We prepare and polish concrete floors with our own crews and machines, and our own workshop pays for every repair.
We want a radio-controlled concrete floor grinder, so that the operator can stand clear of dust and noise.

1. Quantity: 150 machines a year. Price aim: EUR 28,000 each.
2. It grinds a path of 673 mm with 11 kW. Tool speed is adjustable from 400 to 1,000 rpm.
3. At its heaviest setting at least 250 kg rests on the tools. One person must be able to take off at least 50 kg by hand, in under a minute.
4. It feeds at about 3 m/min at work and travels at 15 m/min or more. It must also move itself 100 m with the mains unplugged.
5. It passes an 800 mm doorway. For the van it packs into 2.4 m length and 1.4 m height. Mass at most 600 kg, for our tail lifts. It must be possible to crane and lash it.
6. The tools stay flat on the floor when the floor behind them lies 30 mm higher or lower.
7. It works dry or wet, in abrasive slurry, with at least 15 litres of water on board. Our extractors have 63.5 mm hose with cam-and-groove couplings, type E, size 250.
8. Supply: 400 V three-phase, 32 A, IEC 60309 plug.
9. It takes our stock of dovetailed diamond shoes: 50 mm long, 4 mm deep, 48 mm wide tapering to 39 mm, flanks at 60 degrees.
10. Tools are changed on site without lifting gear. Our fitters replace wearing drive parts with hand tools, leaving the motor in place.
11. Loss of radio, or either stop button, stops tools and travel.
12. The maker is a plate and sheet-metal shop with welding, lathes and mills. It has no stamping press, and EUR 20,000 for tooling in all.

# The design

**Asked for: 673 mm of path through an 800 mm door**

The path leaves 63 mm a side for everything around the tools. One 673 mm disc would be simple, but it bridges hollows and drags the machine sideways. I take three plates of 225 mm on a 224 mm radius: 2 × (224 + 112.5) = 673 mm. The diamonds reach only 104 mm from each spindle, though, and grind 2 × (224 + 104) = 656 mm. A fourth plate would fit, but four plates rock on an uneven floor where three stand. The plates turn in a drum, which itself turns slowly the other way and blends their tracks. Over the skirt's pins the machine is 722 mm wide.

**One motor for tools and drum**

A second motor for the drum would add a reducer and an inverter, which the price aim speaks against. Instead, one vertical 11 kW four-pole motor drives a 38-tooth pulley in the drum, and one 8 mm pitch belt drives three 48-tooth pulleys. Gears would need ground teeth and an oil bath; belt and pulleys are catalogue parts. Rated belt pull is 72 Nm / 0.0484 m = 1.5 kN.

Shrunk on their shafts, the pulleys would need heat and a press to change. Their seats are therefore ground to k6, which a hand puller draws, and the keys carry the torque. If one spindle took the motor's whole peak of 130 Nm, its key would push with 130 × 48/38 / 0.019 m = 8.6 kN on 22 × 3 mm of the pulley's keyway. That is 131 MPa, and the pulley's 6082-T6 yields at about 250. The centre pulley is steel and sees 104 MPa.

One spindle also carries a 12-tooth sprocket, which walks a chain round a fixed 88-tooth one. At 1,450 rpm the tools then turn at about 1,110 rpm over the floor and the drum at 175 rpm. The drum needs about 2,780 N × 0.5 × 0.224 m = 310 Nm, or 1.75 kN in the chain. An 08B chain breaks at about ten times that, but at 3.3 m/s wear and fatigue govern, and its life has still to be worked out. It has no tensioner: a worn chain is shortened with a cranked link, through an opening in the shroud's top.

**Keeping slurry out of the drum**

The drum is two A356 sand castings. Milling the lower half from solid would start with π × 0.332² × 0.077 m³ × 2,700 = 72 kg of aluminium for a piece of about 15 kg. Two patterns suit 150 a year; die-casting tools don't suit the budget. Each half has its bearing seats and dowel holes machined in one set-up. One dowel sits in a round hole and the other in a 9 mm slot, which leaves 0.5 mm each way for scatter and heat.

Each spindle has a lip seal running on a chromed sleeve, behind a 1 mm greased gap. Above the drum, a V-ring keeps dust from the chain.

**Weight that one person can move**

The tools are the front support and two driven wheels, 660 mm behind, are the rear. A four-wheeled chassis would take load off the tools.

Loose ballast of 38 kg a piece is too heavy to lift on and off all day. I put two 45 mm steel plates on pivots at the frame's sides, locked by a spring pin in three positions. Each has a moment of 107 Nm. Swinging both from front to rear shifts 2 × (107 + 103) / 0.66 = 640 N, or 65 kg. A gas strut of 1,500 N on a 62 mm crank balances up to 93 Nm of each weight.

**Following the floor**

The head hangs between the frame's arms on two rubber-bushed pins. Stop screws of 12 mm stand in 22 mm holes, 70 mm from the pivot, which gives 5/70, or 4 degrees, each way. Over 660 mm that covers 46 mm of level. The skirt floats separately, 10 mm down and 20 mm up.

**Travel, with and without mains**

Each wheel has a 24 V worm gearmotor of 115 Nm with brake and encoder; steering is by speed difference. Together they pull 2 × 115 / 0.165 = 1,390 N, at 20 m/min. With the tools turning there is little drag. With them standing and the weights back, drag is about 0.5 × 218 × 9.81 = 1,070 N, so the machine still moves. With the weights forward, drag reaches the rated pull, so they go back before an unplugged move. Two 18 Ah batteries feed the wheels and a 20 A charger holds them up at work.

**A handle that folds, and tips the machine**

Upright, the handle stands about 1.7 m high, too high for the van. It pivots on the rear deck and latches at three stops over 70 degrees. Lowered, the machine is 2,110 mm long and under 1,200 mm high.

To change tools the machine is tipped back on its wheels. That takes 840 N at the grip with the weights back, work for two people. The latch then carries 840 × 0.78 / 0.049 = 13.4 kN. Its dog of hardened 42CrMo4, 9.4 × 16 mm, sees 89 MPa in shear. Bending governs: 13.4 kN × 9 mm / 236 mm³ = 510 MPa, or 670 with the weights forward, against a yield of about 900.

**Plate, sheet and few tools**

At 150 a year, without a stamping press, the frame is laser-cut plate located by tabs and welded. The head's pivots are reamed in line afterwards, since welding moves them. Covers are folded sheet. Raw edges cut hands, so the large sheets are deburred before folding, which costs labour. Only three pieces need a pattern or mould: the two drum castings and the rotationally moulded tank. Shafts are turned, hardened and ground.

**Cables, water and dust**

The cord passes a breaker and contactor to a 33 A inverter in a gasketed cabinet at the rear. The motor lead hangs in a bend that allows the head's tilt; the panel's harness lies in a loop on the deck and pays out as the handle drops. Tank and water inlet each feed a nipple that wets the gap between drum and shroud. Dust leaves through a 63.5 mm port, a short hose and the specified coupling.

**Building and servicing it**

The head is built complete: drum, hub, chain, shroud, motor, tool holders, skirt. The shroud is wider than the gap between the arms, so the frame, with its wheels, cabinet, tank and covers, is lowered over the head and pinned to it. Guard, weights, handle and batteries follow.

For a new belt the machine is tipped back; the tool plates, their holders and twelve rim screws come out and the drum's lower half comes off, with the motor in place. Belt tension is set with a key through skirt and shroud, after the tension bar's two screws are loosened through a hatch in the drum.

**Check against the brief**

- Path and power: 11 kW met; path missed, 656 mm against 673. The shoes must sit 9 mm further out.
- Tool speed: range met, 1,110 rpm at the top. At 400 rpm the motor's own fan turns slowly, so heating is to be tested.
- Load on tools: estimated at 283 kg, to be weighed. Adjustment met by calculation, 65 kg; the time is to be tested.
- Feed and travel speed: met, as the wheels run at any speed up to 20 m/min. The 100 m unplugged: to be tested, weights back.
- Door, van and mass: met, at 722 mm; 2,110 mm by under 1,200 mm; 515 kg, which leaves 85 kg for the tipping device, or 64 with the tank full. Four 32 mm eyes serve for lifting and lashing, with the weights back; forward, they cover the front pair.
- Floor level: met, 46 mm.
- Water and extractor: met, about 21 litres, with the coupling fitted. Seal life in slurry is to be tested.
- Supply and shoes: 30 A is reckoned against 32, so it must be measured at full load and the inverter's limit set to suit. Shoes met, by slots 4 mm deep, 48 to 39 mm wide, at 60 degrees.
- Tool change: not yet met. It needs no lifting gear, but it takes two people to tip the machine by hand, and that can't stay; a safe way of tipping is still to be worked out.
- Drive repairs: met for belt, chain, idlers, shaft bearings and pulleys, with a puller, once tipping is safe; the motor stays on. Missed for the hub's bearings: their lock nut and the hub's screws lie under the motor, and must be made reachable from below.
- Stops: at "radio" and at "manual", both buttons and the receiver open a two-channel safety relay that cuts tools and travel; to be tested. A mode switch that bridged the receiver at "manual" would leave only the panel's button to stop the machine, so it has no such contacts. The panel therefore works only with the transmitter switched on.
- Price and tooling: not costed yet; that must be done before release. One motor for tools and drum, catalogue belt parts, folded covers and only three pieces with a pattern or mould serve them.

A weak spot that stays open is the chain without a tensioner, which must be inspected every 300 hours; if wear ends its life too soon, a tensioner must be added, and if fatigue does, a stronger chain fitted. The heavy tipping can't stay, as the head drops if a hand slips: a device on the machine must bear the load while it is tipped, held and lowered. Its design has to be worked out, and it adds mass. The ground stitching of the logic board is still open.

The model that follows has no tipping device yet, and I won't release it without one.

design.py (build123d, millimetres) builds the pieces and their assembly, and ends with product, the parts list, where each made piece names the folder of its shop programs. Its other words: bodies: what moves as one, the first standing still; joins: how the copies of a body hold; joints: a tree, each at 0 in the pose drawn; stops: copies that meet at the end of a range; loops: pins that close a linkage; couples: gears, screws, belts and cables; rolls: how it runs on the floor; springs: their two ends; cables: drawn only; order: each copy with the way it comes from, and how far; show: about six seconds of the product at work; along: threaded on before the wire is fixed; beside: lies by the product; yearly: how many are made in a year; spec: the ratings, loads, sizes and flows of such a product; drives: what moves each axis. Part 1 of 5:

FILE: design.py
"""Radio-controlled planetary floor grinder, 673 mm, 11 kW. The head's axis is the origin, the front is -y."""

from functools import cache
from math import acos, asin, atan2, cos, degrees, hypot, pi, radians, sin, sqrt, tan

from build123d import *


X, Y, Z = Vector(1, 0, 0), Vector(0, 1, 0), Vector(0, 0, 1)
SIDES = (-1, 1)
PITCH = {3: 0.5, 4: 0.7, 5: 0.8, 6: 1, 8: 1.25, 10: 1.5, 12: 1.75, 16: 2}
CLINCH = {4: (5.4, 7.9), 5: (6.4, 8.7)}  # shank and body
CLEAR = {3: 3.4, 4: 4.5, 5: 5.5, 6: 6.6, 8: 9, 10: 11, 12: 13.5, 16: 17}
SLIP, TIGHT = 0.04, 0.02  # off a shaft that slides into its hub, and on one that is pressed
DOWEL_D, LEAD_IN = 8, 1
DOWEL_GRIP, DOWEL_SLIP = DOWEL_D - TIGHT, DOWEL_D + 0.03  # reamed holes that keep a dowel, and that go over it
K6, R7, SEAL_GRIP = 0.01, 0.05, 0.2  # oversizes: of a shaft under a bearing or a pulley, of a bought bush, and of a shaft seal's rubber case
GASKET_T, GASKET_GAP = 2, 1.6  # washers in a gasket's holes carry the screws and leave it squeezed by 20%
REGISTER, GLUE, KEY_PLAY = 0.15, 0.1, 0.04  # play of a large spigot, of a glued seat, and of a key in its hub
WELD_NUT_HOLE, WELD_NUT_COLLAR, WELD_NUT_HIGH = 10.5, 1, 6.5  # DIN 929 M8: the hole for its collar, and its height with that

# Tool holders
ORBIT, SPINDLE_ANGLES = 224, (90, 210, 330)
PLATE_D, PLATE_Z0, PLATE_Z1 = 225, 12, 24
LOCK_D, SLOT_DEPTH, SLOT_HALF, SLOT_TAPER, DOVETAIL, SHOES, SHOE_LENGTH = 116, 4, 24, 5, 60, 6, 50
LOCK_T, LOCK_SINK_D = 6, 13.5
LOCK_Z0 = PLATE_Z0 + SLOT_DEPTH - LOCK_T  # above the shoes' steel, so that the segments can wear right down
BUFFER_D, BUFFER_R, HOLDER_D, HOLDER_Z0, HOLDER_Z1 = 40, 75, 190, 49, 57
BOSS_Z0 = 44  # the buffers sink 2 under the machine's weight, and 7.5 before the plate meets the holder's screw
HOLDER_SCREW, SCREW_FREE = 50, 24  # so much of the screw stretches in a plain hole before the thread begins
TRACK_D, TRACK_WALL, FLINGER_D, MAZE = 45, 0.25, 76, 1  # the holder's hub under the seal, its wear sleeve, and the step that runs in the drum with a greased gap

# Drum and belt drive
DRUM_D, RIM_D, DRUM_Z0, SPLIT_Z, DRUM_Z1, DRUM_WALL, DRAFT = 624, 588, 66, 137, 166, 12, 1.5
SEAT_BOSS_D, IDLER_PAD_D, PAD_D, RIM_SCREW_R = 96, 56, 44, 303
DOWEL_LONG, DOWEL_SUNK = 40, 16  # they guide the tub before it meets the bearings
DOWEL_SLOT = 9  # the first dowel locates the tub; the second only clocks it, in a slot of the lid that is so long and points at the first
RIM_THREAD, SLEEVE_SINK_D, SLEEVE_SINK = 21, 14.5, 9
LUG_ANGLES, LUG_R, LUG_END, LUG_WIDE, LUG_T = (60, 180, 300), 322, 332, 30, 18  # three pads on each casting, by which it is screwed to the mill's fixture
FOOT_Z, LID_STOCK = 60, 2  # the tub's pads and the collars round its seals; the lid's pads keep the height of its raw top
BORE, RACE, WIDE = 35, 72, 17  # bearing 6207; in the drum its outer ring slides into a seat H7
WAVE_HIGH = 1.5  # the wave washer under each lower bearing, 3.5 high when free
JOURNAL_D = BORE + K6
SEAL_D, LOW_SEAL_D, SEAL_WIDE = 52, 62, 7
LOW_RACE_Z, COLLAR_Z, PULLEY_Z, TEETH_Z, HIGH_RACE_Z = 76, 93, 98, 134, 140
COLLAR_D, PULLEY_BORE, STUB_D, PINION_BORE, COUPLING_BORE = 44, 38, 30, 20, 32
PULLEY_SEAT = PULLEY_BORE + K6  # a hand puller draws the pulleys, and their keys carry the torque
STUB_Z0, STUB_Z1 = BOSS_Z0 + 1, LOW_RACE_Z + 1  # the stub's shoulder lies inside the bearing, so the holder clamps the whole face of the inner ring
BELT_PITCH, BELT_WIDE, BELT_BACK = 8, 30, 2.4  # HTD 8M
GROOVE_R, GROOVE_DEEP, TIP_R = 2.65, 3.6, 1  # ISO 13050 H8M
CENTRE_TEETH, SPINDLE_TEETH = 38, 48
IDLER_D, IDLERS_AT, IDLER_RACE_Z, IDLER_WIDE = 76, ((-95, -20), (100, 20)), 10.7, 20.6  # the idlers hang from the lid; their z runs down from their seats
IDLER_FOOT_D, SPIGOT_D, SPIGOT_DEEP = 48, 22, 5.5
TENSION_ANGLE, TENSION_R, TENSION_RS = 150, 158, (146, 186)  # the belt's path is 2000 long as set, and 2008 and 1988 at the ends of the slots
BAR_T, BAR_SPAN, BAR_END, BAR_PAD_STOCK, JACK_LONG = 15, 34, 100, 3, 60
BAR_Z, JACK_Z, KEY_ANGLE, SKIRT_PLUG_D = SPLIT_Z + BAR_T, 146, 40, 22  # a key reaches the jack screw through skirt and shroud, at the rear on the right
BAR_SCREW_R, HATCH_R, HATCH, HATCH_ROUND, HATCH_LAND, HATCH_T = 230, 185, (130, 150), 20, 20, 3  # in the tub, between two holders: it shows the bar's screws and two spans of the belt
HATCH_Z = DRUM_Z0 + 2
BALANCE_ANGLE, BALANCE_ARC, BALANCE_RS, BALANCE_T = 321, 65, (195, 255), 20  # against the idlers, the hatch and the pinion
KEYS = {20: (6, 6, 3.5), 30: (8, 7, 4), 32: (10, 8, 5), 38: (10, 8, 5)}  # DIN 6885: wide, high, depth in the shaft

CHAIN_PITCH, ROLLER_D, ROLLER_SEAT, LINKS, WHEEL_TEETH, PINION_TEETH, TOOTH_WIDE = 12.7, 8.5, 4.4, 94, 88, 12, 7.2  # ISO 606 08B
ROOT_PLAY = 0.12  # the root circle lies at the lower limit of ISO 606, which leaves room for the quench
TOOTH_HIGH, TOOTH_BEVEL = 3, (6, 1.5)  # over the pitch circle; the bevel on both sides of the tips is so long and so deep
PINION_Z, CHAIN_Z, HUB_Z0 = 170, 188, 196
HUB_D, HUB_BORE, HUB_RACE, HUB_WIDE, HUB_THROAT, HUB_PILOT = 196, 100, 150, 24, 140, 160  # bearings 6020
SLEEVE_D, SLEEVE_BORE, SLEEVE_FLANGE_Z, SLEEVE_Z1 = 150, 84, 178, 264
NUT_Z = HUB_Z0 + 2 * HUB_WIDE
COUPLING_Z, COUPLING_D, COUPLING_HUB, COUPLING_GAP = 167, 80, 45, 24

# Shroud, skirt and motor base
SHROUD_R, SHROUD_Z0, SHROUD_Z1, BASE_Z0, BASE_Z1 = 342, 75, 289, 295, 315
CHAMBER_R, CHAMBER_Z0 = 278, 172
V_RING_HIGH, V_RING_BODY, V_RING_WIDE = 15, 14, 20  # V-ring VA 550: 25 wide and 495 in the bore when free; it seals from 16 to 24
TRACK_RS, TRACK_SCREW_R, DAM_R, ROOF_R, DAM_GAP = (259, 303), 267, 299, 309, 3  # its lip runs on a stainless track, behind a dam that turns under a fixed roof
NIPPLE_R, NIPPLE_ANGLE = 326, 41  # the water falls between drum and shroud
PORT_D, PORT_Z, PORT_Y1 = 63.5, 252, 395
SKIRT_R, SKIRT_T, SKIRT_Z0, SKIRT_Z1, SKIRT_DIP, BRUSH_Z, BAND_Z = 351, 3, 16, 197, 186, 14, 36
HANGER_Z, FLOAT, ROCK, SKIRT_PIN_D = 266, (-10, 20), 4, 10  # the skirt drops and rises so far, and its slots let it rock fore and aft
SHROUD_SEAM, SEAM_WIDE, SEAM_DEEP = -113, 1.5, 0.25
PIN_WASHER_T, FELT_WIDE = 1.6, 20
BRACKET, BRACKET_WIDE, BRACKET_T, BRACKET_FOOT, KNOB_Z = Vector(298, -40, BASE_Z0), 40, 4, 32, 48
SERVICE_ANGLE, SERVICE_Y, SERVICE_SCREW_R = 56, -178, 326
RECESS_D, RECESS_Z, MOTOR_FLANGE, MOTOR_PCD, MOTOR_SHAFT = 230, 310, 300, 265, 38  # IEC 60072 flange FF265
COWL_D, COWL_Z0, COWL_Z1, MOTOR_TOP, GRILLE_D = 305, 718, 803, 845, 224
BOX_WIDE, BOX_Z0, BOX_Z1, BOX_Y, BOX_GLAND = 184, 542, 712, -215, Vector(-92, -172, 605)
PIVOT_Z, EAR_X, EAR_T, PIN_FLANGE, TILT_STOP_Y, TILT = 385, 224, 20, 4, 70, 4

# Frame
INNER, PLATE_T, BEND_R = 204, 8, 18
OUTER = INNER + PLATE_T
ARM_X, NOSE_X, NOSE_Y, NOSE_T, NOSE_Z0, NOSE_Z1, KNEE_Y, ARM_Z0 = 256, 127, -330, 6, 359, 447, -100, 335
ARM_STEPS = ((188, 480), (180, 467), (128, 461), (110, 474), (90, 470), (94, 455))  # in the upper edge: from the nose, and high
SOCKET_Z, SOCKET_D = 400, 20
AXLE_Y, TYRE_D, TYRE_X0, TYRE_X1 = 660, 330, 238, 338
AXLE_Z = TYRE_D / 2
PAN_Y0, PAN_Y1, PAN_Z, PAN_T = 400, 775, 70, 5
BAY_X, BAY_Z0, BAY_Z1 = 100, 95, 420  # the opening by which batteries and gearmotors are changed
CABINET_Y0, CABINET_Y1, CABINET_Z0, CABINET_Z1, CABINET_T, DOOR_LAND, DOOR_FRAME_T = 680, 890, 450, 900, 5, 24, 6
DOOR_SCREW_X, DOOR_X, DOOR_FLANGE, DOOR_EAVE, FOAM_T, FOAM_GAP, SPACER_D = 190, 200, 15, 20, 5, 3.5, 10  # spacers leave the door's foam squeezed by 30 %
EYE_D, REAR_EYE, FRONT_EYE = 32, (945, 862), (190, 500)  # four eyes for lifting and lashing, on both sides of the centre of mass
SHELF_Z, TANK_Y0, TANK_Y1, TANK_WALL, NECK_Y, NECK_D, OUTLET = 600, 330, 612, 4, 470, 76, Vector(0, 380, 600)
DECK_Y0, DECK_Y1, DECK_Z, DECK_FALL, DECK_T = 640, 1000, 997, 0.24, 5
TAB, TAB_PLAY, TAB_SLOT = 60, 0.2, 6  # tabs locate the plates of each weldment by their length, and are welded shut
PAN_TABS = [(560, PAN_Z, TAB, PAN_T), (PAN_Y0, 110, PAN_T, TAB), (PAN_Y1 - PAN_T, 240, PAN_T, TAB)]  # y, z, long, high
CABINET_TABS = [(750, CABINET_Z0, TAB, CABINET_T), (CABINET_Y0, 640, CABINET_T, TAB), (750, CABINET_Z1 - CABINET_T, TAB, CABINET_T)]
SHELF_TABS = [(y, SHELF_Z - CABINET_T, TAB, CABINET_T) for y in (420, 520)]
DECK_TAB_YS, ARM_PINS = (720, 940), ((440, 358), (440, 490))
RIB_YS, RIB_T, RIB_HIGH = (885, 985), 10, 20  # under both ends of the handle's ears
GEARBOX_WIDE, GEARBOX_PCD, HOUSING_D, HOUSING_PILOT, HOUSING_X0, HOUSING_X1 = 92, 110, 128, 82, 205, 250
SHAFT_CLIP, HOUSING_CLIP = (33, 1.5, 1.6), (75, 2.5, 2.65)  # DIN 471 35 and DIN 472 72: groove's diameter, thickness, groove's width
WHEEL_X0, WHEEL_X1, WHEEL_FLOAT, DRIVE_D, DRIVE_T, DRIVE_X1 = 256, 290, 0.5, 124, 10, 326
BATTERY, BATTERY_X, BATTERY_Y = (77, 181, 167), 100, 502
INVERTER_X, INVERTER_Z, RAIL_X, RAIL_LONG, RAIL_ZS = -86, 715, 95, 162, (825, 690, 555)
INVERTER_FLANGE, SINK_HOLE = (180, 306), (162, 262)
CLEAT_Z, CLEAT_SPAN, CLEAT_CAP, CORD_D, COAX_D = 880, 16, 16, 16, 5
BOARD, BOARD_X, BOARD_Z, BOARD_HOLE = (100, 70), -124, 518, 5
BOARD_PLUGS = {"supply": (-31, -28), "front lamp": (-18, -28), "floor lamp": (-5, -28), "panel": (22, -28), "fan": (-28, 28), "wheels": (-8, 28), "receiver": (14, 28)}

# Covers
SHEET = 2
PROW_X, PROW_Y, FLANK_Y, COVER_Y1 = 78, 320, 618, 672
LID_BROW, LID_RISE, LID_HINGE, LID_OPEN = Vector(81, 445, 1033), 0.15, Vector(0, 795, 973), 50
GUARD_SLOPE, LID_FRAME_T = 20, 6

# Weights
SWING, WEIGHT_X0, WEIGHT_T, SECTOR_X, SECTOR_T = Vector(0, 580, 525), 290, 45, 244, 8
LOCK_R, LOCK_ANGLES, LOCK_PULL, LOCK_HOLE, KNOB_WELL = 85, (0, 85, 170), 10, 12.5, 27
PLUNGER_NUT_D, STOP_HEAD_D = 34, 18  # the long nut stiffens the plunger as far as the sector, and meets the stops
CRANK_R, CRANK_ANGLE, STRUT_X, STRUT_FOOT = 62, -112, 273, Vector(0, 262, 362)

# Handle: x across, y to the rear and z up the column, from its pivot
HANDLE_AT, LEAN, HANDLE_STOPS = Vector(0, 940, 1005), 20, (0, 35, 70)
COLUMN_X, COLUMN_TOP_X, COLUMN_Z0, COLUMN_KINK, COLUMN_Z1, WEB_Y, COLUMN_Y1, COLUMN_T, COLUMN_R = 150, 84, -35, 103, 360, -40, 45, 5, 10
TUBE_D, TUBE_WALL, TUBE_R, BAR_AT, BAR_X, BAR_LEAN, BAR_LEG, CLAMP_X, CLAMP_SPAN = 32, 3, 85, 310, 250, 8, 318, 58, 26
BAR_HOOK = ((165, 105), (25, 66))  # each bend, and the straight after it
CONSOLE_Y, CONSOLE_X, CONSOLE_Z1 = -100, 92, 165
GRIP_Z, GRIP_END = 149, -268
LATCH_AT, LATCH_T, LATCH_LIFT, LATCH_PLAY, DOG_Z, DOG_HIGH = Vector(20, 0, 46), 9.4, 4, 0.6, 44, 16
LATCH_STOCK, LATCH_SHOULDER = 10, 10  # the latch is ground from its plate, and keeps 0.6 to 0.85 of end play on the shoulder screw
SPLICE_HALF = [(0, 24), (21, 30), (26, 62), (39, 62)]  # y, and along the flange from the kink
SPRING_X, SPRING_Z0, SPRING_LONG, SEAT_T = -40, 58, 50, 6
CAP_Y, BAR_PIN_HOLE, LATCH_HOLE, PIVOT_D, PIVOT_LONG = 26, 8.2, 10.2, 25, 12.2
TIPPING_FORCE, RESTING_FORCE = 840, 510  # N at the top of the raised handle: to tip the machine back, and from the floor when it lies there


# ---------------------------------------------------------------- drawing aids

def at(point, out=Z, across=None):
    """A place whose z points out of the work."""
    return Location(Plane(origin=point, x_dir=across, z_dir=out))


def polar(r, angle, z=0):
    return Vector(r * cos(radians(angle)), r * sin(radians(angle)), z)


def circle_of(count, r, z, start=0, out=Z):
    return [at(polar(r, start + 360 * k / count, z), out) for k in range(count)]


def sunk(places, depth):
    return [p * Pos(0, 0, -depth) for p in places]


def flipped(places, depth=0):
    return [p * Rot(180, 0, 0) for p in sunk(places, depth)]


def side_plane(x):
    """Drawn in (y, z), at this x."""
    return Plane.YZ.offset(x)


def outline(corners, plane=Plane.XY):
    """A face through (x, y) corners; a third number rounds the corner, or chamfers it if negative."""
    points = [Vector(c[0], c[1]) for c in corners]
    pieces = []
    for k, (p, c) in enumerate(zip(points, corners)):
        size = c[2] if len(c) > 2 else 0
        a, b = (points[k - 1] - p).normalized(), (points[(k + 1) % len(points)] - p).normalized()
        half = radians(a.get_angle(b)) / 2
        back = size / tan(half) if size > 0 else -size
        pieces.append((p + a * back, p + (a + b).normalized() * (size / sin(half) - size) if size > 0 else None, p + b * back))
    edges = []
    for (start, middle, end), following in zip(pieces, pieces[1:] + pieces[:1]):
        if middle is not None:
            edges.append(Edge.make_three_point_arc(start, middle, end))
        elif (end - start).length > 1e-6:
            edges.append(Edge.make_line(start, end))
        if (following[0] - end).length > 1e-6:
            edges.append(Edge.make_line(end, following[0]))
    return plane * Face(Wire(edges))


def section(*corners):
    """Half the section of a round piece, through (diameter, z) corners."""
    return outline([(c[0] / 2, *c[1:]) for c in corners], Plane.XZ)


def both_halves(right):
    """An outline that is symmetric about x = 0, from its right half."""
    return [*right, *[(-c[0], *c[1:]) for c in reversed(right)]]


def rod(d, z0, z1, mode=Mode.ADD):
    add(Solid.make_cylinder(d / 2, z1 - z0, Plane.XY.offset(z0)), mode=mode)


def block(x0, x1, y0, y1, z0, z1, mode=Mode.ADD):
    add(Solid.make_box(x1 - x0, y1 - y0, z1 - z0, Plane((x0, y0, z0))), mode=mode)


def holes(places, d, depth, proud=0.0):
    with Locations(*places):
        rod(d, -depth, proud, Mode.SUBTRACT)


def blind_holes(places, d, depth, tapped=True):
    """Tapped (or reamed) so deep, with the pilot and the drill's point below."""
    pilot, bottom = (round(d - PITCH[d], 1), depth + 2.5 * PITCH[d]) if tapped else (round(d - 0.2, 1), depth + 1.5)
    cutter = section((0, 0), (d, 0), (d, -depth), (pilot, -depth), (pilot, -bottom), (0, -bottom - 0.182 * pilot))
    with Locations(*places):
        add(Solid.revolve(cutter, 360, Axis.Z), mode=Mode.SUBTRACT)


def lead_ins(places, d, size=LEAD_IN):
    """Chamfers the mouths of holes."""
    with Locations(*places):
        add(Solid.revolve(section((0, 0), (d + 2 * size, 0), (d, -size), (0, -size)), 360, Axis.Z), mode=Mode.SUBTRACT)


def slot(plane, length, width, depth, angle=0):
    """A slot with round ends, cut in from this plane."""
    with BuildSketch(plane) as shape:
        SlotOverall(length, width, rotation=angle)
    extrude(shape.sketch, -depth, mode=Mode.SUBTRACT)


def key_seat(d, z, length):
    wide, _, deep = KEYS[d]
    slot(Plane((d / 2 + 1, 0, z), x_dir=Z, z_dir=X), length, wide, deep + 1)


def keyway(d, z0, z1):
    wide, high, deep = KEYS[d]
    block(0, d / 2 + high - deep + 0.3, -(wide + KEY_PLAY) / 2, (wide + KEY_PLAY) / 2, z0, z1, Mode.SUBTRACT)


def tab(x0, x1, high, mode=Mode.ADD):
    """Hangs from z = 0, with its length along y; its slot has play all round."""
    play = TAB_PLAY / 2 * (mode == Mode.SUBTRACT)
    block(x0 - play, x1 + play, -TAB / 2 - play, TAB / 2 + play, -high, 0, mode)


def frame_tabs(tabs):
    """Through both sides of the frame."""
    for y, z, long, high in tabs:
        block(-OUTER, OUTER, y, y + long, z, z + high)


def facing(corners):
    return sum((a.cross(b) for a, b in zip(corners, corners[1:] + corners[:1])), Vector()).normalized()


def folded(facets, t, r, inside):
    """Sheet metal from flat facets, each a list of corners on its outer face. The first stays flat, with the metal
    toward 'inside'. Each other is bent from the first one that shares an edge with it; other shared edges are open seams."""
    facets = [[Vector(p) for p in f] for f in facets]
    rims = lambda f: list(zip(f, f[1:] + f[:1]))
    same = lambda e, a, b: (e[0] - a).length + (e[1] - b).length < 1e-4
    if facing(facets[0]).dot(Vector(inside) - facets[0][0]) > 0:
        facets[0].reverse()
    meetings = []
    for j, child in enumerate(facets):
        shared = [(i, a, b) for i in range(j) for a, b in rims(facets[i]) if any(same(e, a, b) or same(e, b, a) for e in rims(child))]
        if shared and any(same(e, *shared[0][1:]) for e in rims(child)):
            child.reverse()
        meetings += [(i, j, a, b, k == 0) for k, (i, a, b) in enumerate(shared)]
    normals, faces, bends = [facing(f) for f in facets], [Face(Wire.make_polygon(f)) for f in facets], []
    for i, j, a, b, bent in meetings:
        along, angle = (b - a).normalized(), normals[i].get_angle(normals[j])
        inward = {i: normals[i].cross(along), j: along.cross(normals[j])}
        radius = -(r + t) if inward[j].dot(normals[i]) < 0 else r
        back = abs(radius) * tan(radians(angle / 2)) if bent else t * tan(radians(angle / 2)) + 0.3
        p, q = a - along * 6 * back, b + along * 6 * back
        for k, way in inward.items():
            faces[k] = max(faces[k].cut(Face(Wire.make_polygon([p - way, q - way, q + way * back, p + way * back]))).faces(), key=lambda f: f.area)
        if bent:
            bends.append((i, j, a, b, along, angle, radius, back, inward))
    solids = [Solid.extrude(f, n * -t) for f, n in zip(faces, normals)]
    for i, j, a, b, along, angle, radius, back, inward in bends:
        spans = [[(Vector(v) - a).dot(along) for v in faces[k].vertices() if abs((Vector(v) - a).dot(inward[k]) - back) < 1e-4] for k in (i, j)]
        reliefs = [t * (sum((c - corner).length < 1e-4 for m in meetings for c in m[2:4]) > 1) for corner in (a, b)]
        p, q = (a + inward[i] * back + along * s for s in (max(map(min, spans)) + reliefs[0], min(map(max, spans)) - reliefs[1]))
        start = Face(Wire.make_polygon([p, q, q - normals[i] * t, p - normals[i] * t]))
        solids.append(Solid.revolve(start, angle, Axis(p + normals[i] * radius, normals[i].cross(normals[j]))))
    return solids[0].fuse(*solids[1:], tol=1e-5).clean()


def mirrored(corners):
    return [(-p[0], p[1], p[2]) for p in map(tuple, corners)]


def round_the_head(corners, middle):
    """A cutter with radial edges for a rolled shell, through (degrees from 'middle', z) corners."""
    planes = [Plane(polar(r, middle), x_dir=polar(1, middle + 90), z_dir=polar(1, middle)) for r in (200, 400)]
    return Solid.make_loft([outline([(p.origin.length * tan(radians(a)), z) for a, z in corners], p).outer_wire() for p in planes], ruled=True)


def tangents(wheels):
    """Where a band leaves each wheel and meets the next; wheels are (centre, radius), negative for one outside the loop."""
    spans = []
    for (a, ra), (b, rb) in zip(wheels, wheels[1:] + wheels[:1]):
        way, lean = (b - a).normalized(), (ra - rb) / (b - a).length
        out = way * lean + way.cross(Z) * sqrt(1 - lean * lean)
        spans.append((a + out * ra, b + out * rb))
    return spans


def band(wheels):
    spans, edges = tangents(wheels), []
    for (a, b), (c, _) in zip(spans, spans[1:] + spans[:1]):
        edges += [Edge.make_line(a, b), Edge.make_tangent_arc(b, b - a, c)]
    return Wire(edges)


def pulley_d(teeth):
    return teeth * BELT_PITCH / pi - 1.37


def pitch_r(teeth):
    return CHAIN_PITCH / 2 / sin(pi / teeth)


def sprocket_outline(teeth, z, stock=0):
    """A tooth gap within ISO 606: a roller seat, two flanks tangent to it, and flat tips."""
    half, flank = (135 - 90 / teeth) / 2, 0.14 * ROLLER_D * (teeth + 2)  # the least gap has 140 and 0.12
    seat, tips, edges = Vector(pitch_r(teeth) - ROLLER_D / 2 - ROOT_PLAY + ROLLER_SEAT, 0), pitch_r(teeth) + TOOTH_HIGH + stock, []
    way = polar(1, 180 - half)
    foot, centre = seat + way * (ROLLER_SEAT - stock), seat + way * (ROLLER_SEAT + flank)
    tip = polar(tips, degrees(atan2(centre.Y, centre.X) - acos((tips ** 2 + centre.length ** 2 - (flank + stock) ** 2) / (2 * tips * centre.length))))
    waist, root = centre + ((foot + tip) / 2 - centre).normalized() * (flank + stock), seat - X * (ROLLER_SEAT - stock)
    for k in range(teeth):
        spot = lambda point, side=1, more=0: Vector(point.X, side * point.Y, z).rotate(Axis.Z, 90 + 360 * (k + more) / teeth)
        edges += [Edge.make_three_point_arc(spot(tip, -1), spot(waist, -1), spot(foot, -1)), Edge.make_three_point_arc(spot(foot, -1), spot(root), spot(foot)),
                  Edge.make_three_point_arc(spot(foot), spot(waist), spot(tip)), Edge.make_line(spot(tip), spot(tip, -1, 1))]
    return Face(Wire(edges))


def toothed_disc(teeth, more=1):
    """The half section from which the teeth are cut, as far as so much past their tips."""
    (long, deep), tips, top = TOOTH_BEVEL, 2 * (pitch_r(teeth) + TOOTH_HIGH), CHAIN_Z + TOOTH_WIDE
    less = deep * (1 + more / long)
    return [(tips - 2 * long, CHAIN_Z), (tips + 2 * more, CHAIN_Z + less), (tips + 2 * more, top - less), (tips - 2 * long, top)]


def sprocket_teeth(teeth):
    extrude(sprocket_outline(teeth, CHAIN_Z), TOOTH_WIDE, dir=Z)
    revolve(section((0, CHAIN_Z), *toothed_disc(teeth), (0, CHAIN_Z + TOOTH_WIDE)), Axis.Z, mode=Mode.INTERSECT)


def hexagon(flats, z0, z1):
    extrude(outline([tuple(polar(flats / sqrt(3), 60 * k))[:2] for k in range(6)], Plane.XY.offset(z0)), z1 - z0)


def deck_z(y):
    return DECK_Z - DECK_FALL * (y - DECK_Y0)


def lid_top(x, y):
    return Vector(x, y, LID_BROW.Z + LID_RISE * (y - LID_BROW.Y))


def guard_top(x, y):
    return Vector(x, y, NOSE_Z1 + (y - NOSE_Y - 5) * tan(radians(GUARD_SLOPE)))


def from_swing(r, angle, x=0):
    """A point at this radius from the weights' pivot; 0 is forward and 90 up."""
    return SWING + Vector(x, -r * cos(radians(angle)), r * sin(radians(angle)))


def column_x(z):
    return COLUMN_X - (COLUMN_X - COLUMN_TOP_X) * (z - COLUMN_KINK) / (COLUMN_Z1 - COLUMN_KINK)


# ---------------------------------------------------------------- places

HERE = Location()
spindles = [Pos(polar(ORBIT, a)) for a in SPINDLE_ANGLES]
shafts = [*spindles, HERE]
idlers = [*[Pos(*spot) for spot in IDLERS_AT], Pos(polar(TENSION_R, TENSION_ANGLE))]
idler_seats = [i * at((0, 0, SPLIT_Z), -Z, X) for i in idlers]
tensioner = Rot(0, 0, TENSION_ANGLE) * at((TENSION_R, 0, SPLIT_Z), -Z, X)
hatch = Rot(0, 0, TENSION_ANGLE) * at((HATCH_R, 0, HATCH_Z), -Z, X)
bar_screws = [tensioner * Pos(BAR_SCREW_R - TENSION_R, s * BAR_SPAN) for s in SIDES]
bar_pads = [Pos(place.position.X, place.position.Y) for place in (*bar_screws, tensioner)]
jack = at(polar(TENSION_R + BAR_END + JACK_LONG, TENSION_ANGLE, JACK_Z), polar(1, TENSION_ANGLE))  # pushes the tension bar inward
balance = Rot(0, 0, BALANCE_ANGLE) * Pos(0, 0, DRUM_Z1)
balance_holes = [Pos(polar(sum(BALANCE_RS) / 2, s * 27, BALANCE_T)) for s in SIDES]
hatch_holes = [Pos(s * x, y) for s in SIDES for x, y in ((75, -45), (75, 45))] + [Pos(0, s * 85) for s in SIDES]
rim_screws = circle_of(12, RIM_SCREW_R, DRUM_Z0, 15, -Z)  # from below: with the machine tipped back, the tub comes off and the belt lies open
dowels = circle_of(2, RIM_SCREW_R, SPLIT_Z)
dowel_hole, dowel_slot = flipped(dowels)
lifting_holes = circle_of(3, RIM_SCREW_R, SPLIT_Z, 30)  # three rim screws in these press the tub off
lug_holes = [Pos(polar(LUG_R, a)) for a in LUG_ANGLES]
track_screws = circle_of(6, TRACK_SCREW_R, DRUM_Z1 + SHEET)
sleeve_screws = circle_of(8, 65, SPLIT_Z + SLEEVE_SINK, 34, -Z)  # from below, between the idlers: the lid comes off with the motor in place
sprocket_screws = circle_of(6, 87, CHAIN_Z, 0, -Z)
sprocket_pins = circle_of(2, 87, HUB_Z0, 90, -Z)
hub_screws = circle_of(8, 89, RECESS_Z, 22.5)
motor_screws = circle_of(4, MOTOR_PCD / 2, BASE_Z1, 45)
shroud_screws = [at((sx * x, y, SHROUD_Z1), -Z) for sx in SIDES for x, y in ((50, -145), (190, -35), (190, 85), (50, 145))]
service_screws = [Pos(polar(SERVICE_SCREW_R, a - 90, BASE_Z0)) for a in (-51, -28, 0, 28, 51)] + [Pos(s * 70, SERVICE_Y - 11, BASE_Z0) for s in SIDES]
nipples = [Pos(polar(NIPPLE_R, 90 - s * NIPPLE_ANGLE, BASE_Z0)) for s in SIDES]
key_hole = at(polar(SHROUD_R, KEY_ANGLE, JACK_Z), polar(1, KEY_ANGLE))
skirt_plug = at(polar(SKIRT_R, KEY_ANGLE, JACK_Z - FLOAT[0] / 2), polar(1, KEY_ANGLE))  # also over the key hole when the skirt hangs on its pins
bracket_screw = Pos(BRACKET + Vector(0, 10 - BRACKET_FOOT, BRACKET_T))
bracket_knob = at(BRACKET + Vector(0, -BRACKET_T, KNOB_Z), -Y)
hanger_pins = [at((s * SHROUD_R, 0, HANGER_Z), X * s) for s in SIDES]
buffers = circle_of(3, BUFFER_R, PLATE_Z1, 30)
shoe_turns = [Rot(0, 0, 360 * k / SHOES) for k in range(SHOES)]

head_ears = [Pos(-EAR_X - EAR_T, 0), Pos(EAR_X, 0)]
head_tab = Pos(0, 25, BASE_Z1)
pivots = [at((0, 0, PIVOT_Z), X * s, Z) for s in SIDES]  # z of these runs outward from the middle of the machine
pin_screws = [Pos(0, s * 26, ARM_X + PIN_FLANGE) for s in SIDES]
tilt_stops = [at((s * ARM_X, TILT_STOP_Y, PIVOT_Z), X * s) for s in SIDES]
axles = [at((0, AXLE_Y, AXLE_Z), X * s, Z) for s in SIDES]
housing_screws = circle_of(4, GEARBOX_PCD / 2, OUTER + 10, 45)
drive_screws = circle_of(2, 46, WHEEL_X1 + DRIVE_T, 90)  # with these taken out the wheel runs free, and the machine is pushed by hand
gearboxes = [Pos(s * (INNER - GEARBOX_WIDE / 2), AXLE_Y, AXLE_Z) for s in SIDES]
swings = [at(SWING, X * s, Z) for s in SIDES]
axle_screws = circle_of(4, 37, SECTOR_X + SECTOR_T, 45)
weight_locks = [at(from_swing(LOCK_R, 0), X * s) for s in SIDES]
STOP_OFFSET = 2 * degrees(asin((PLUNGER_NUT_D + STOP_HEAD_D + 0.1) / 4 / LOCK_R))  # on a stop, the pin stands over its hole
STOP_ANGLES = (LOCK_ANGLES[0] - STOP_OFFSET, LOCK_ANGLES[-1] + STOP_OFFSET)
weight_stops = [at(from_swing(LOCK_R, a, s * (SECTOR_X + SECTOR_T)), X * s) for s in SIDES for a in STOP_ANGLES]
CRANK = from_swing(CRANK_R, CRANK_ANGLE)
STRUT_WAY, STRUT_LONG = (CRANK - STRUT_FOOT).normalized(), (CRANK - STRUT_FOOT).length
struts = [at(STRUT_FOOT + X * s * STRUT_X, STRUT_WAY, X * s) for s in SIDES]
strut_feet = [at(STRUT_FOOT + X * s * ARM_X, X * s) for s in SIDES]
strut_cranks = [at(CRANK + X * s * WEIGHT_X0, X * -s) for s in SIDES]
WEIGHT_BROW = ((-585, 15), (-485, 62))
bumpers = [at(SWING + Vector(s * (WEIGHT_X0 + WEIGHT_T / 2), *((a * 0.8 + b * 0.2) for a, b in zip(*WEIGHT_BROW))), X.cross(Vector(0, *WEIGHT_BROW[1]) - Vector(0, *WEIGHT_BROW[0]))) for s in SIDES]

nose_screws = [at((s * x, NOSE_Y, z), -Y) for s in SIDES for x, z in ((100, 426), (86, 381))]
SOCKET_TOP, SOCKET_FOOT = Vector(41, NOSE_Y - 42, NOSE_Z1), Vector(41, NOSE_Y - 21, NOSE_Z0)
socket_screw = at(SOCKET_TOP - X * SOCKET_TOP.X + (SOCKET_FOOT - SOCKET_TOP) * 0.2, X.cross(SOCKET_TOP - SOCKET_FOOT))
guard_screws = [at((s * (ARM_X + SHEET), y, z), X * s) for s in SIDES for y, z in ((-25, 478), (75, 495))]
cover_screws = [at((s * (OUTER + SHEET), 652, z), X * s) for s in SIDES for z in (690, 840, 980)]
FLANK = Vector(OUTER + SHEET - PROW_X, FLANK_Y - PROW_Y).normalized()
flanks = [Plane((s * PROW_X, PROW_Y, 0), x_dir=(s * FLANK.X, FLANK.Y, 0), z_dir=(FLANK.Y, -s * FLANK.X, 0)) for s in SIDES]  # along the flank, and up
cheeks = [flanks[0].offset(-SHEET).location, flanks[1].location]
CHEEK_SCREWS = ((42, 932), (66, 826), (198, 718), (306, 792), (306, 962))
CHEEK_WINDOW = [(120, 808, 4), (200, 746, 4), (282, 778, 4), (286, 838, 4)]
cheek_screws = [at(p.from_local_coords((u, z, s * SHEET)), p.z_dir * s) for s, p in zip(SIDES, flanks) for u, z in CHEEK_SCREWS]
LID_UP, DECK_UP = Vector(0, -LID_RISE, 1).normalized(), Vector(0, DECK_FALL, 1).normalized()
LID_LIP, LID_SHOULDER, LID_BACK = Vector(PROW_X, PROW_Y, 965), lid_top(132, 551), lid_top(105, 694)
LID_SLOPE = (LID_BACK - X * LID_BACK.X - LID_HINGE).normalized()
lid_plane = Plane(lid_top(0, 0), x_dir=X, z_dir=LID_UP)
LID_SCREWS = ((69, 484), (69, 556), (86, 660), (98, 668))
lid_screws = [at(lid_plane.from_local_coords((s * x, y)), LID_UP) for s in SIDES for x, y in LID_SCREWS]
grille_plane = Plane(LID_LIP - X * PROW_X, x_dir=X, z_dir=X.cross(LID_BROW - LID_LIP))
fixed_leaf = Plane((0, LID_HINGE.Y, deck_z(LID_HINGE.Y)), x_dir=X, z_dir=DECK_UP)
moving_leaf = Plane(LID_HINGE, x_dir=-X, z_dir=LID_SLOPE.cross(X))
deck_hinge_screws = [at(fixed_leaf.from_local_coords((x, 32, 3)), DECK_UP) for x in (-42, 0, 42)]
lid_hinge_screws = [at(moving_leaf.from_local_coords((x, 42, 3)), moving_leaf.z_dir) for x in (-42, 0, 42)]
ARM_SLANT = Vector(ARM_X - NOSE_X, KNEE_Y - NOSE_Y - NOSE_T).normalized()
lamps = [at((28, PROW_Y, 868), -Y, X), at(Vector(-NOSE_X, NOSE_Y + NOSE_T, 428) + Vector(-ARM_SLANT.X, ARM_SLANT.Y) * 125, (-ARM_SLANT.Y, -ARM_SLANT.X, 0), (ARM_SLANT.X, -ARM_SLANT.Y, 0))]
TAP = Vector(-237, 700, 760)
tap_screws = [at((-OUTER - 4, TAP.Y + s * 13, TAP.Z + 28), -X) for s in SIDES]

batteries = [at((s * BATTERY_X, BATTERY_Y, PAN_Z + PAN_T), Z, X * s) for s in SIDES]
BATTERY_POSTS, FUSE_TAB, FUSE_TOP = [Vector(25, s * 72, BATTERY[2] + 8) for s in SIDES], 2, Vector(0, -28, 14)  # minus and plus
posts = [b * Pos(post) for b in batteries for post in BATTERY_POSTS]
CLAMP_T, ROD_X, ROD_LONG, ROD_Z0 = 3, BATTERY[0] / 2 + 3.3, 190, -PAN_T - 8
battery_rods = [b * Pos(s * ROD_X, 0, ROD_Z0 + ROD_LONG) for b in batteries for s in SIDES]
bay_screws = [at((s * (BAY_X + 11), PAN_Y1 + PAN_T, z), Y) for s in SIDES for z in (108, 258, 408)]
suction = at((0, PAN_Y1 + PAN_T, PORT_Z), Y, X)
suction_screws = circle_of(3, 48, 6, 30)
WALL_Y = CABINET_Y0 + CABINET_T
INVERTER_AT = Vector(INVERTER_X, WALL_Y + GASKET_GAP, INVERTER_Z)
inverter_screws = [at(INVERTER_AT + Vector(sx * 70, 3, sz * 142), Y) for sx in SIDES for sz in SIDES]
rails = [at((RAIL_X, WALL_Y, z), Y, X) for z in RAIL_ZS]
rail_screws = [r * Pos(s * 74, 0, 1) for r in rails for s in SIDES]
MODULES = {"Isolator": (0, -61, 36, 84, 68), "Breaker": (0, -15, 54, 84, 70), "Main contactor": (0, 35, 44, 84, 86), "Safety relay": (0, 69, 22, 84, 100),
           "Charger": (1, -38, 86, 125, 113), "Wheel contactor": (1, 24, 36, 84, 66), "Fuse holder": (1, 62, 36, 84, 66),
           "Wheel controller": (2, -31, 98, 84, 76), "Battery relay": (2, 32, 26, 84, 70), "Receiver": (2, 63, 34, 84, 90)}  # rail, place along it, width, height, depth
modules = {name: rails[row] * Pos(x, 0) for name, (row, x, *_) in MODULES.items()}
board = at((BOARD_X, WALL_Y + 12, BOARD_Z), Y, X)
board_holes = [Pos(sx * (BOARD[0] / 2 - BOARD_HOLE), sy * (BOARD[1] / 2 - BOARD_HOLE)) for sx in SIDES for sy in SIDES]
door_screws = [at((x, CABINET_Y1, z), Y) for x in (-DOOR_SCREW_X, 0, DOOR_SCREW_X) for z in (466, 675, 884) if (x, z) != (0, 675)]
DOOR_Y, VENT, VENT_FRAME = CABINET_Y1 + FOAM_GAP + SHEET, 92, 124
vents = [at((x, DOOR_Y, z), Y, X) for x, z in ((100, 548), (-100, 802))]  # the air crosses the charger and the inverter
vent_holes = [Pos(sx * 54, sy * 54, 6) for sx in SIDES for sy in SIDES]
vent_screws = [v * h for v in vents for h in vent_holes]
main_switch = modules["Isolator"] * Pos(0, 0, DOOR_Y - WALL_Y)
big_glands = [at((-168, 842, CABINET_Z1)), at((-40, 748, CABINET_Z0), -Z), at(BOX_GLAND, -X)]
small_glands = [at((95, 848, CABINET_Z1)), *[at((x, y, CABINET_Z0), -Z) for x, y in ((-50, 706), (-5, 708), (45, 710), (92, 710), (22, 750), (70, 750))]]
aerial_gland = at((130, 848, CABINET_Z1))
cleat = Pos(big_glands[0].position.X, big_glands[0].position.Y, CLEAT_Z)
cleat_screws = [at((-OUTER, cleat.position.Y + s * CLEAT_SPAN, CLEAT_Z), -X) for s in SIDES]
DECK_HOLES = (46, 36, 14)  # over the glands of the cord, the harness and the aerial's lead
deck_holes = [at((g.position.X, g.position.Y, deck_z(g.position.Y)), DECK_UP) for g in (big_glands[0], small_glands[0], aerial_gland)]
deck_ribs = [at((0, y, deck_z(y)), DECK_UP, X) * Pos(0, 0, -DECK_T) for y in RIB_YS]
deck_tabs = [at((0, y, deck_z(y)), DECK_UP, X) for y in DECK_TAB_YS]
ear_tab = at((0, -5, deck_z(HANDLE_AT.Y - 5) - HANDLE_AT.Z), DECK_UP, X)
rib_tab = Pos(0, 0, DECK_T) * Rot(0, 0, 90)
arm_pins = [at((s * OUTER, y, z), X * s) for s in SIDES for y, z in ARM_PINS]
tray_screws = [Pos(s * 120, 716, CABINET_Z1 + SHEET) for s in SIDES]

handle = Pos(HANDLE_AT) * Rot(-LEAN, 0, 0)
handle_pins = [at((s * COLUMN_X, 0, 0), X * s) for s in SIDES]
clamps = [Pos(s * CLAMP_X, 0, BAR_AT) for s in SIDES]
bar_pins = [c * at((0, CAP_Y, 0), Y) for c in clamps]
flank_holes = [at((s * min(column_x(z), COLUMN_X), -8, z), (s, 0, (z > COLUMN_KINK) * (COLUMN_X - column_x(COLUMN_KINK + 1)))) for s in SIDES for z in (86, 130, 240)]
grip_screws = [at((x, LATCH_T / 2 + LATCH_STOCK, GRIP_Z), Y) for x in (-72, -102)]
HALF_KINK = degrees(atan2(COLUMN_X - COLUMN_TOP_X, COLUMN_Z1 - COLUMN_KINK)) / 2
splices = [at((s * (COLUMN_X - COLUMN_T), 0, COLUMN_KINK - COLUMN_T * tan(radians(HALF_KINK))), (s * cos(radians(HALF_KINK)), 0, sin(radians(HALF_KINK))), Y) for s in SIDES]
clamp_screws = [at((sx * CLAMP_X, WEB_Y, BAR_AT + sz * CLAMP_SPAN), -Y) for sx in SIDES for sz in SIDES]
CONSOLE_FOOT = WEB_Y - SHEET
console_screws = [at((s * x, CONSOLE_FOOT, z), -Y) for s in SIDES for x, z in ((58, 243), (128, 100), (128, 25))]
CONTROLS = {"Mode switch": [(-41, 133)], "Green button": [(0, 133), (40, 133)], "Selector": [(-60, 87), (20, 87)], "Speed knob": [(-20, 87)],
            "Blue button": [(60, 87)], "Stop button": [(-58, 44)], "Key switch": [(55, 42)]}
controls = {name: [at((x, CONSOLE_Y - SHEET, z), -Y, X) for x, z in spots] for name, spots in CONTROLS.items()}
meter = at((0, CONSOLE_Y - SHEET, 36), -Y, X)
panel_holes = [p for places in controls.values() for p in places] + [meter]
CONSOLE_BROW, CONSOLE_CREST = Vector(CONSOLE_X, CONSOLE_Y, CONSOLE_Z1), Vector(76, CONSOLE_FOOT, 232)
brow_plane = Plane(CONSOLE_BROW - X * CONSOLE_X, x_dir=X, z_dir=X.cross(CONSOLE_CREST - CONSOLE_BROW))
antenna = brow_plane.location * Pos(0, 32)
console_gland, console_grommet = at((-68, -74, 0), -Z), at((76, -54, 0), -Z)  # for the harness and the aerial's lead
terminal, cabinet_terminal = at((0, WEB_Y, 16), -Y, X), at((105, WALL_Y, 492), Y, X)
terminal_holes = [Pos(s * 62, 0, 4) for s in SIDES]
earth, door_earth = at((-120, WALL_Y, 881), Y), at((-100, DOOR_Y, 700), Y)
PLUG, PLUG_LONG = Vector(-152, 1088, 1232), 186
TRANSMITTER = Pos(-560, 130, 0)  # set down beside the machine


# ---------------------------------------------------------------- drum and tool holders

def cast_boss(d, root_z, top_z):
    """Stands up from the floor or hangs from the lid, with draft and a fillet at its root."""
    way = 1 if top_z > root_z else -1
    root = d + 2 * abs(top_z - root_z) * tan(radians(DRAFT))
    return Solid.revolve(section((0, root_z - way), (root + 9, root_z - way), (root + 9, root_z), (root, root_z, 4), (d, top_z), (0, top_z)), 360, Axis.Z)


def drum_half(face_z, split_z, stock, face_stock=0):
    """The section of a cast dish, from its flat face to its rim."""
    way = 1 if split_z > face_z else -1
    lean = lambda z: 2 * way * (split_z - z) * tan(radians(DRAFT))
    face, floor, rim = face_z - way * face_stock, face_z + way * DRUM_WALL, split_z + way * stock
    return section((0, face), (DRUM_D + lean(face), face), (DRUM_D + lean(rim), rim), (RIM_D - lean(rim), rim), (RIM_D - lean(floor), floor, 4), (0, floor))

def cast_pocket(places):
    """Cored where a bearing seat is bored later."""
    with Locations(*places):
        add(Solid.revolve(section((0, 5), (RACE - 5, 5), (RACE - 7, 3 - WIDE, 4), (0, 3 - WIDE)), 360, Axis.Z), mode=Mode.SUBTRACT)


def cast_lugs(parting_z, *ends):
    """Drafted from the parting toward each end, with a fillet at the root."""
    plan = outline([(DRUM_D / 2 - 8, -LUG_WIDE), (LUG_END, -LUG_WIDE / 3, 6), (LUG_END, LUG_WIDE / 3, 6), (DRUM_D / 2 - 8, LUG_WIDE)], Plane.XY.offset(parting_z))
    for angle in LUG_ANGLES:
        for z in ends:
            extrude(Rot(0, 0, angle) * plan, abs(z - parting_z), dir=Z * (z - parting_z), taper=DRAFT)
    fillet([e for e in edges() if LUG_WIDE < e.length < 3 * LUG_WIDE and abs(hypot(e.center().X, e.center().Y) - DRUM_D / 2) < 9 and e.center().Z > FOOT_Z + 1], 2)


def hatch_outline(more):
    return outline(both_halves([(HATCH[0] / 2 + more, s * (HATCH[1] / 2 + more), HATCH_ROUND + more) for s in SIDES]))


def tub_casting(stock=0):
    with BuildPart() as p:
        revolve(drum_half(DRUM_Z0, SPLIT_Z, stock), Axis.Z)
        cast_lugs(DRUM_Z0, FOOT_Z, FOOT_Z + LUG_T)
        with Locations(*shafts):
            add(cast_boss(SEAT_BOSS_D, DRUM_Z0 + DRUM_WALL, COLLAR_Z + stock))
        with Locations(*spindles):
            add(cast_boss(SEAT_BOSS_D, DRUM_Z0, FOOT_Z))
            add(Solid.revolve(section((0, FOOT_Z), (FLINGER_D - 3, FOOT_Z), (FLINGER_D - 5, DRUM_Z0 - 1, 2), (0, DRUM_Z0 - 1)), 360, Axis.Z), mode=Mode.SUBTRACT)
        cast_pocket([s * Pos(0, 0, COLLAR_Z) for s in shafts])
        extrude(hatch * Pos(0, 0, HATCH_Z - DRUM_Z0) * hatch_outline(0), DRUM_WALL + 1, dir=Z, taper=-DRAFT, mode=Mode.SUBTRACT)
    return p.part


def make_drum_tub():
    deep = SPLIT_Z - DRUM_Z0
    with BuildPart() as p:
        add(tub_casting())
        seats, mouths = [s * Pos(0, 0, COLLAR_Z) for s in shafts], [s * at((0, 0, DRUM_Z0), -Z) for s in spindles]
        holes(seats, RACE, WIDE + WAVE_HIGH)
        lead_ins(seats, RACE)
        holes(seats[3:], SEAL_D, WIDE + 3)
        holes(mouths, SEAL_D, COLLAR_Z - DRUM_Z0)
        holes(mouths, FLINGER_D + 2 * MAZE, 0, DRUM_Z0 - FOOT_Z)
        holes(mouths, LOW_SEAL_D, SEAL_WIDE)
        lead_ins(mouths, LOW_SEAL_D, LEAD_IN / 2)
        extrude(hatch * hatch_outline(HATCH_LAND + 1), HATCH_Z - DRUM_Z0, dir=-Z, mode=Mode.SUBTRACT)
        holes([hatch * h for h in hatch_holes], 6, DRUM_WALL)
        holes(rim_screws, CLEAR[8], deep)
        holes(lifting_holes, 8, deep)
        holes(flipped(lifting_holes, deep), CLEAR[8], deep - RIM_THREAD)
        holes([lug * Pos(0, 0, FOOT_Z + LUG_T) for lug in lug_holes], CLEAR[6], LUG_T)
        blind_holes(dowels, DOWEL_GRIP, DOWEL_SUNK, tapped=False)
        lead_ins(dowels, DOWEL_GRIP, LEAD_IN / 2)
    return p.part


def lid_casting(stock=0):
    floor, top = DRUM_Z1 - DRUM_WALL, DRUM_Z1 + LID_STOCK
    with BuildPart() as p:
        revolve(drum_half(DRUM_Z1, SPLIT_Z, stock, LID_STOCK), Axis.Z)
        cast_lugs(top, top - LUG_T)
        with Locations(*spindles):
            add(cast_boss(SEAT_BOSS_D, floor, SPLIT_Z - stock))
        add(cast_boss(SLEEVE_D + 6, floor, SPLIT_Z - stock))
        with Locations(*idlers[:2]):
            add(cast_boss(IDLER_PAD_D, floor, SPLIT_Z - stock))
        with Locations(*bar_pads):
            add(cast_boss(PAD_D, floor, BAR_Z - BAR_PAD_STOCK))
        cast_pocket(flipped([s * Pos(0, 0, SPLIT_Z) for s in spindles]))
    return p.part


LID_FACE_D = DRUM_D + 6


def make_drum_lid():
    thick, deep = DRUM_Z1 - SPLIT_Z, HIGH_RACE_Z + WIDE - SPLIT_Z
    with BuildPart() as p:
        add(lid_casting())
        rod(LID_FACE_D, DRUM_Z1, DRUM_Z1 + LID_STOCK, Mode.SUBTRACT)
        seats = flipped([s * Pos(0, 0, SPLIT_Z) for s in shafts])
        holes(seats, RACE, deep)
        lead_ins(seats, RACE)
        holes(seats[:1], SEAL_D, thick)
        lead_ins(sunk(seats[:1], deep), SEAL_D)
        holes(seats[1:3], SEAL_D, deep + 3)
        holes(seats[3:], SEAL_D, thick)
        rod(HUB_BORE, DRUM_Z1 - 3, DRUM_Z1, Mode.SUBTRACT)
        holes(sleeve_screws, CLEAR[8], thick)
        holes(sleeve_screws, SLEEVE_SINK_D, 0, SLEEVE_SINK)
        holes(idler_seats[:2], SPIGOT_D, SPIGOT_DEEP)
        lead_ins(idler_seats[:2], SPIGOT_D, LEAD_IN / 2)
        holes([pad * Pos(0, 0, BAR_Z) for pad in bar_pads], PAD_D + 10, BAR_PAD_STOCK)
        holes(idler_seats[:2] + bar_screws, 10, thick)
        holes([jack], 10, JACK_LONG / 2)
        blind_holes(sunk(rim_screws, SPLIT_Z - DRUM_Z0), 8, RIM_THREAD)
        holes([dowel_hole], DOWEL_SLIP, thick)
        lead_ins([dowel_hole], DOWEL_SLIP)
        slot(Plane(dowel_slot), DOWEL_SLOT, DOWEL_SLIP, thick)
        chamfer([e for e in edges() if (e.center() - dowel_slot.position).length < DOWEL_SLOT], LEAD_IN)
        holes(track_screws, 5, SHEET + DRUM_WALL)
        holes([balance * h for h in balance_holes], 8, BALANCE_T + DRUM_WALL)
        holes([lug * Pos(0, 0, DRUM_Z1 + LID_STOCK) for lug in lug_holes], CLEAR[6], LUG_T)
    return p.part


GASKET_HOLE = 11.5  # grips its washer


def make_hatch(gasket=False):
    with BuildPart() as p:
        with BuildSketch():
            add(hatch_outline(HATCH_LAND))
            if gasket:
                add(hatch_outline(0), mode=Mode.SUBTRACT)
            with Locations(*hatch_holes):
                Circle((GASKET_HOLE if gasket else CLEAR[6]) / 2, mode=Mode.SUBTRACT)
        extrude(amount=GASKET_T if gasket else HATCH_T)
    return p.part


def make_hatch_gasket():
    return make_hatch(gasket=True)


def make_balance_weight():
    with BuildPart() as p:
        with BuildSketch():
            Circle(BALANCE_RS[1])
            Circle(BALANCE_RS[0], mode=Mode.SUBTRACT)
            add(outline([(0, 0), *[tuple(polar(DRUM_D, s * BALANCE_ARC / 2))[:2] for s in SIDES]]), mode=Mode.INTERSECT)
        extrude(amount=BALANCE_T)
        holes(balance_holes, CLEAR[8], BALANCE_T)
    return p.part


def shaft_middle():
    """From the lower bearing to the upper one."""
    return [(JOURNAL_D, COLLAR_Z), (COLLAR_D, COLLAR_Z), (COLLAR_D, PULLEY_Z), (PULLEY_SEAT, PULLEY_Z), (PULLEY_SEAT, HIGH_RACE_Z, -0.5), (JOURNAL_D, HIGH_RACE_Z)]


PULLEY_KEY_Z, HOLDER_KEY_Z, PINION_KEY_Z, COUPLING_KEY_Z = 119, 60, 182.5, 189
HOLDER_KEY, END_THREAD = 25, 25


def make_spindle(driving=False):
    foot, top = at((0, 0, STUB_Z0), -Z), CHAIN_Z + TOOTH_WIDE - 0.7
    end = [(JOURNAL_D, PINION_Z, -1), (PINION_BORE - SLIP, PINION_Z), (PINION_BORE - SLIP, top, -0.5), (0, top)] if driving else [(JOURNAL_D, HIGH_RACE_Z + WIDE, -1), (0, HIGH_RACE_Z + WIDE)]
    with BuildPart() as p:
        revolve(section((0, STUB_Z0), (STUB_D - SLIP, STUB_Z0, -0.5), (STUB_D - SLIP, STUB_Z1), (JOURNAL_D, STUB_Z1, -1), *shaft_middle(), *end), Axis.Z)
        key_seat(PULLEY_BORE, PULLEY_KEY_Z, 32)
        key_seat(STUB_D, HOLDER_KEY_Z, HOLDER_KEY)
        holes([foot], CLEAR[12], SCREW_FREE)
        blind_holes(sunk([foot], SCREW_FREE), 12, END_THREAD)
        if driving:
            key_seat(PINION_BORE, PINION_KEY_Z, 20)
            blind_holes([Pos(0, 0, top)], 8, 17)
    return p.part


def make_drive_spindle():
    return make_spindle(driving=True)


def make_centre_shaft():
    top = COUPLING_Z + COUPLING_HUB
    with BuildPart() as p:
        revolve(section((0, LOW_RACE_Z), (JOURNAL_D, LOW_RACE_Z, -1), *shaft_middle(), (JOURNAL_D, COUPLING_Z, -0.5), (COUPLING_BORE + TIGHT, COUPLING_Z),
                        (COUPLING_BORE + TIGHT, top, -1), (0, top)), Axis.Z)
        key_seat(PULLEY_BORE, PULLEY_KEY_Z, 32)
        key_seat(COUPLING_BORE, COUPLING_KEY_Z, 32)
    return p.part


def pulley_outline(teeth, z):
    """Round grooves, which flare out over rounded tips."""
    tips, edges = pulley_d(teeth) / 2, []
    groove, corner, apart = tips - GROOVE_DEEP + GROOVE_R, tips - TIP_R, GROOVE_R + TIP_R
    half, step = degrees(acos((groove ** 2 + corner ** 2 - apart ** 2) / (2 * groove * corner))), 360 / teeth
    for angle in (k * step for k in range(teeth)):
        flanks = [(polar(groove, angle, z) * TIP_R + polar(corner, angle + s * half, z) * GROOVE_R) / apart for s in SIDES]
        lands = [polar(tips, angle + turn, z) for turn in (-half, half, step / 2, step - half)]
        edges += [Edge.make_tangent_arc(lands[0], polar(1, angle - half + 90), flanks[0]), Edge.make_three_point_arc(flanks[0], polar(tips - GROOVE_DEEP, angle, z), flanks[1]),
                  Edge.make_tangent_arc(lands[1], polar(1, angle + half - 90), flanks[1]), Edge.make_three_point_arc(*lands[1:])]
    return Face(Wire(edges))


def make_pulley(teeth):
    # Without flanges: the idlers guide the belt
    with BuildPart() as p:
        extrude(pulley_outline(teeth, PULLEY_Z), TEETH_Z - PULLEY_Z, dir=Z)
        rod(46, TEETH_Z, HIGH_RACE_Z)
        rod(PULLEY_BORE, PULLEY_Z, HIGH_RACE_Z, Mode.SUBTRACT)
        lead_ins([at((0, 0, PULLEY_Z), -Z)], PULLEY_BORE)
        keyway(PULLEY_BORE, PULLEY_Z, HIGH_RACE_Z)
    return p.part


BELT_Z = (PULLEY_Z + TEETH_Z - BELT_WIDE) / 2
IDLER_FLANGES = (SPLIT_Z - BELT_Z - BELT_WIDE - 1, SPLIT_Z - BELT_Z + 1)


def make_idler():
    (low, high), race_top = IDLER_FLANGES, IDLER_RACE_Z + IDLER_WIDE
    with BuildPart() as p:
        revolve(section((52 - TIGHT, low - 3, -0.5), (IDLER_D + 10, low - 3), (IDLER_D + 10, low), (IDLER_D, low), (IDLER_D, high), (IDLER_D + 10, high),
                        (IDLER_D + 10, high + 3), (46, high + 3), (46, race_top), (52 - TIGHT, race_top)), Axis.Z)
    return p.part


def make_idler_pin():
    end, shoulder, top = 0.5 - SPIGOT_DEEP, 7, IDLER_RACE_Z + IDLER_WIDE - 0.3
    with BuildPart() as p:
        revolve(section((CLEAR[10], end), (SPIGOT_D - SLIP, end, -0.5), (SPIGOT_D - SLIP, 0), (IDLER_FOOT_D, 0), (IDLER_FOOT_D, shoulder, -0.5), (32, shoulder),
                        (32, IDLER_RACE_Z), (25, IDLER_RACE_Z), (25, top, -0.5), (CLEAR[10], top)), Axis.Z)
    return p.part
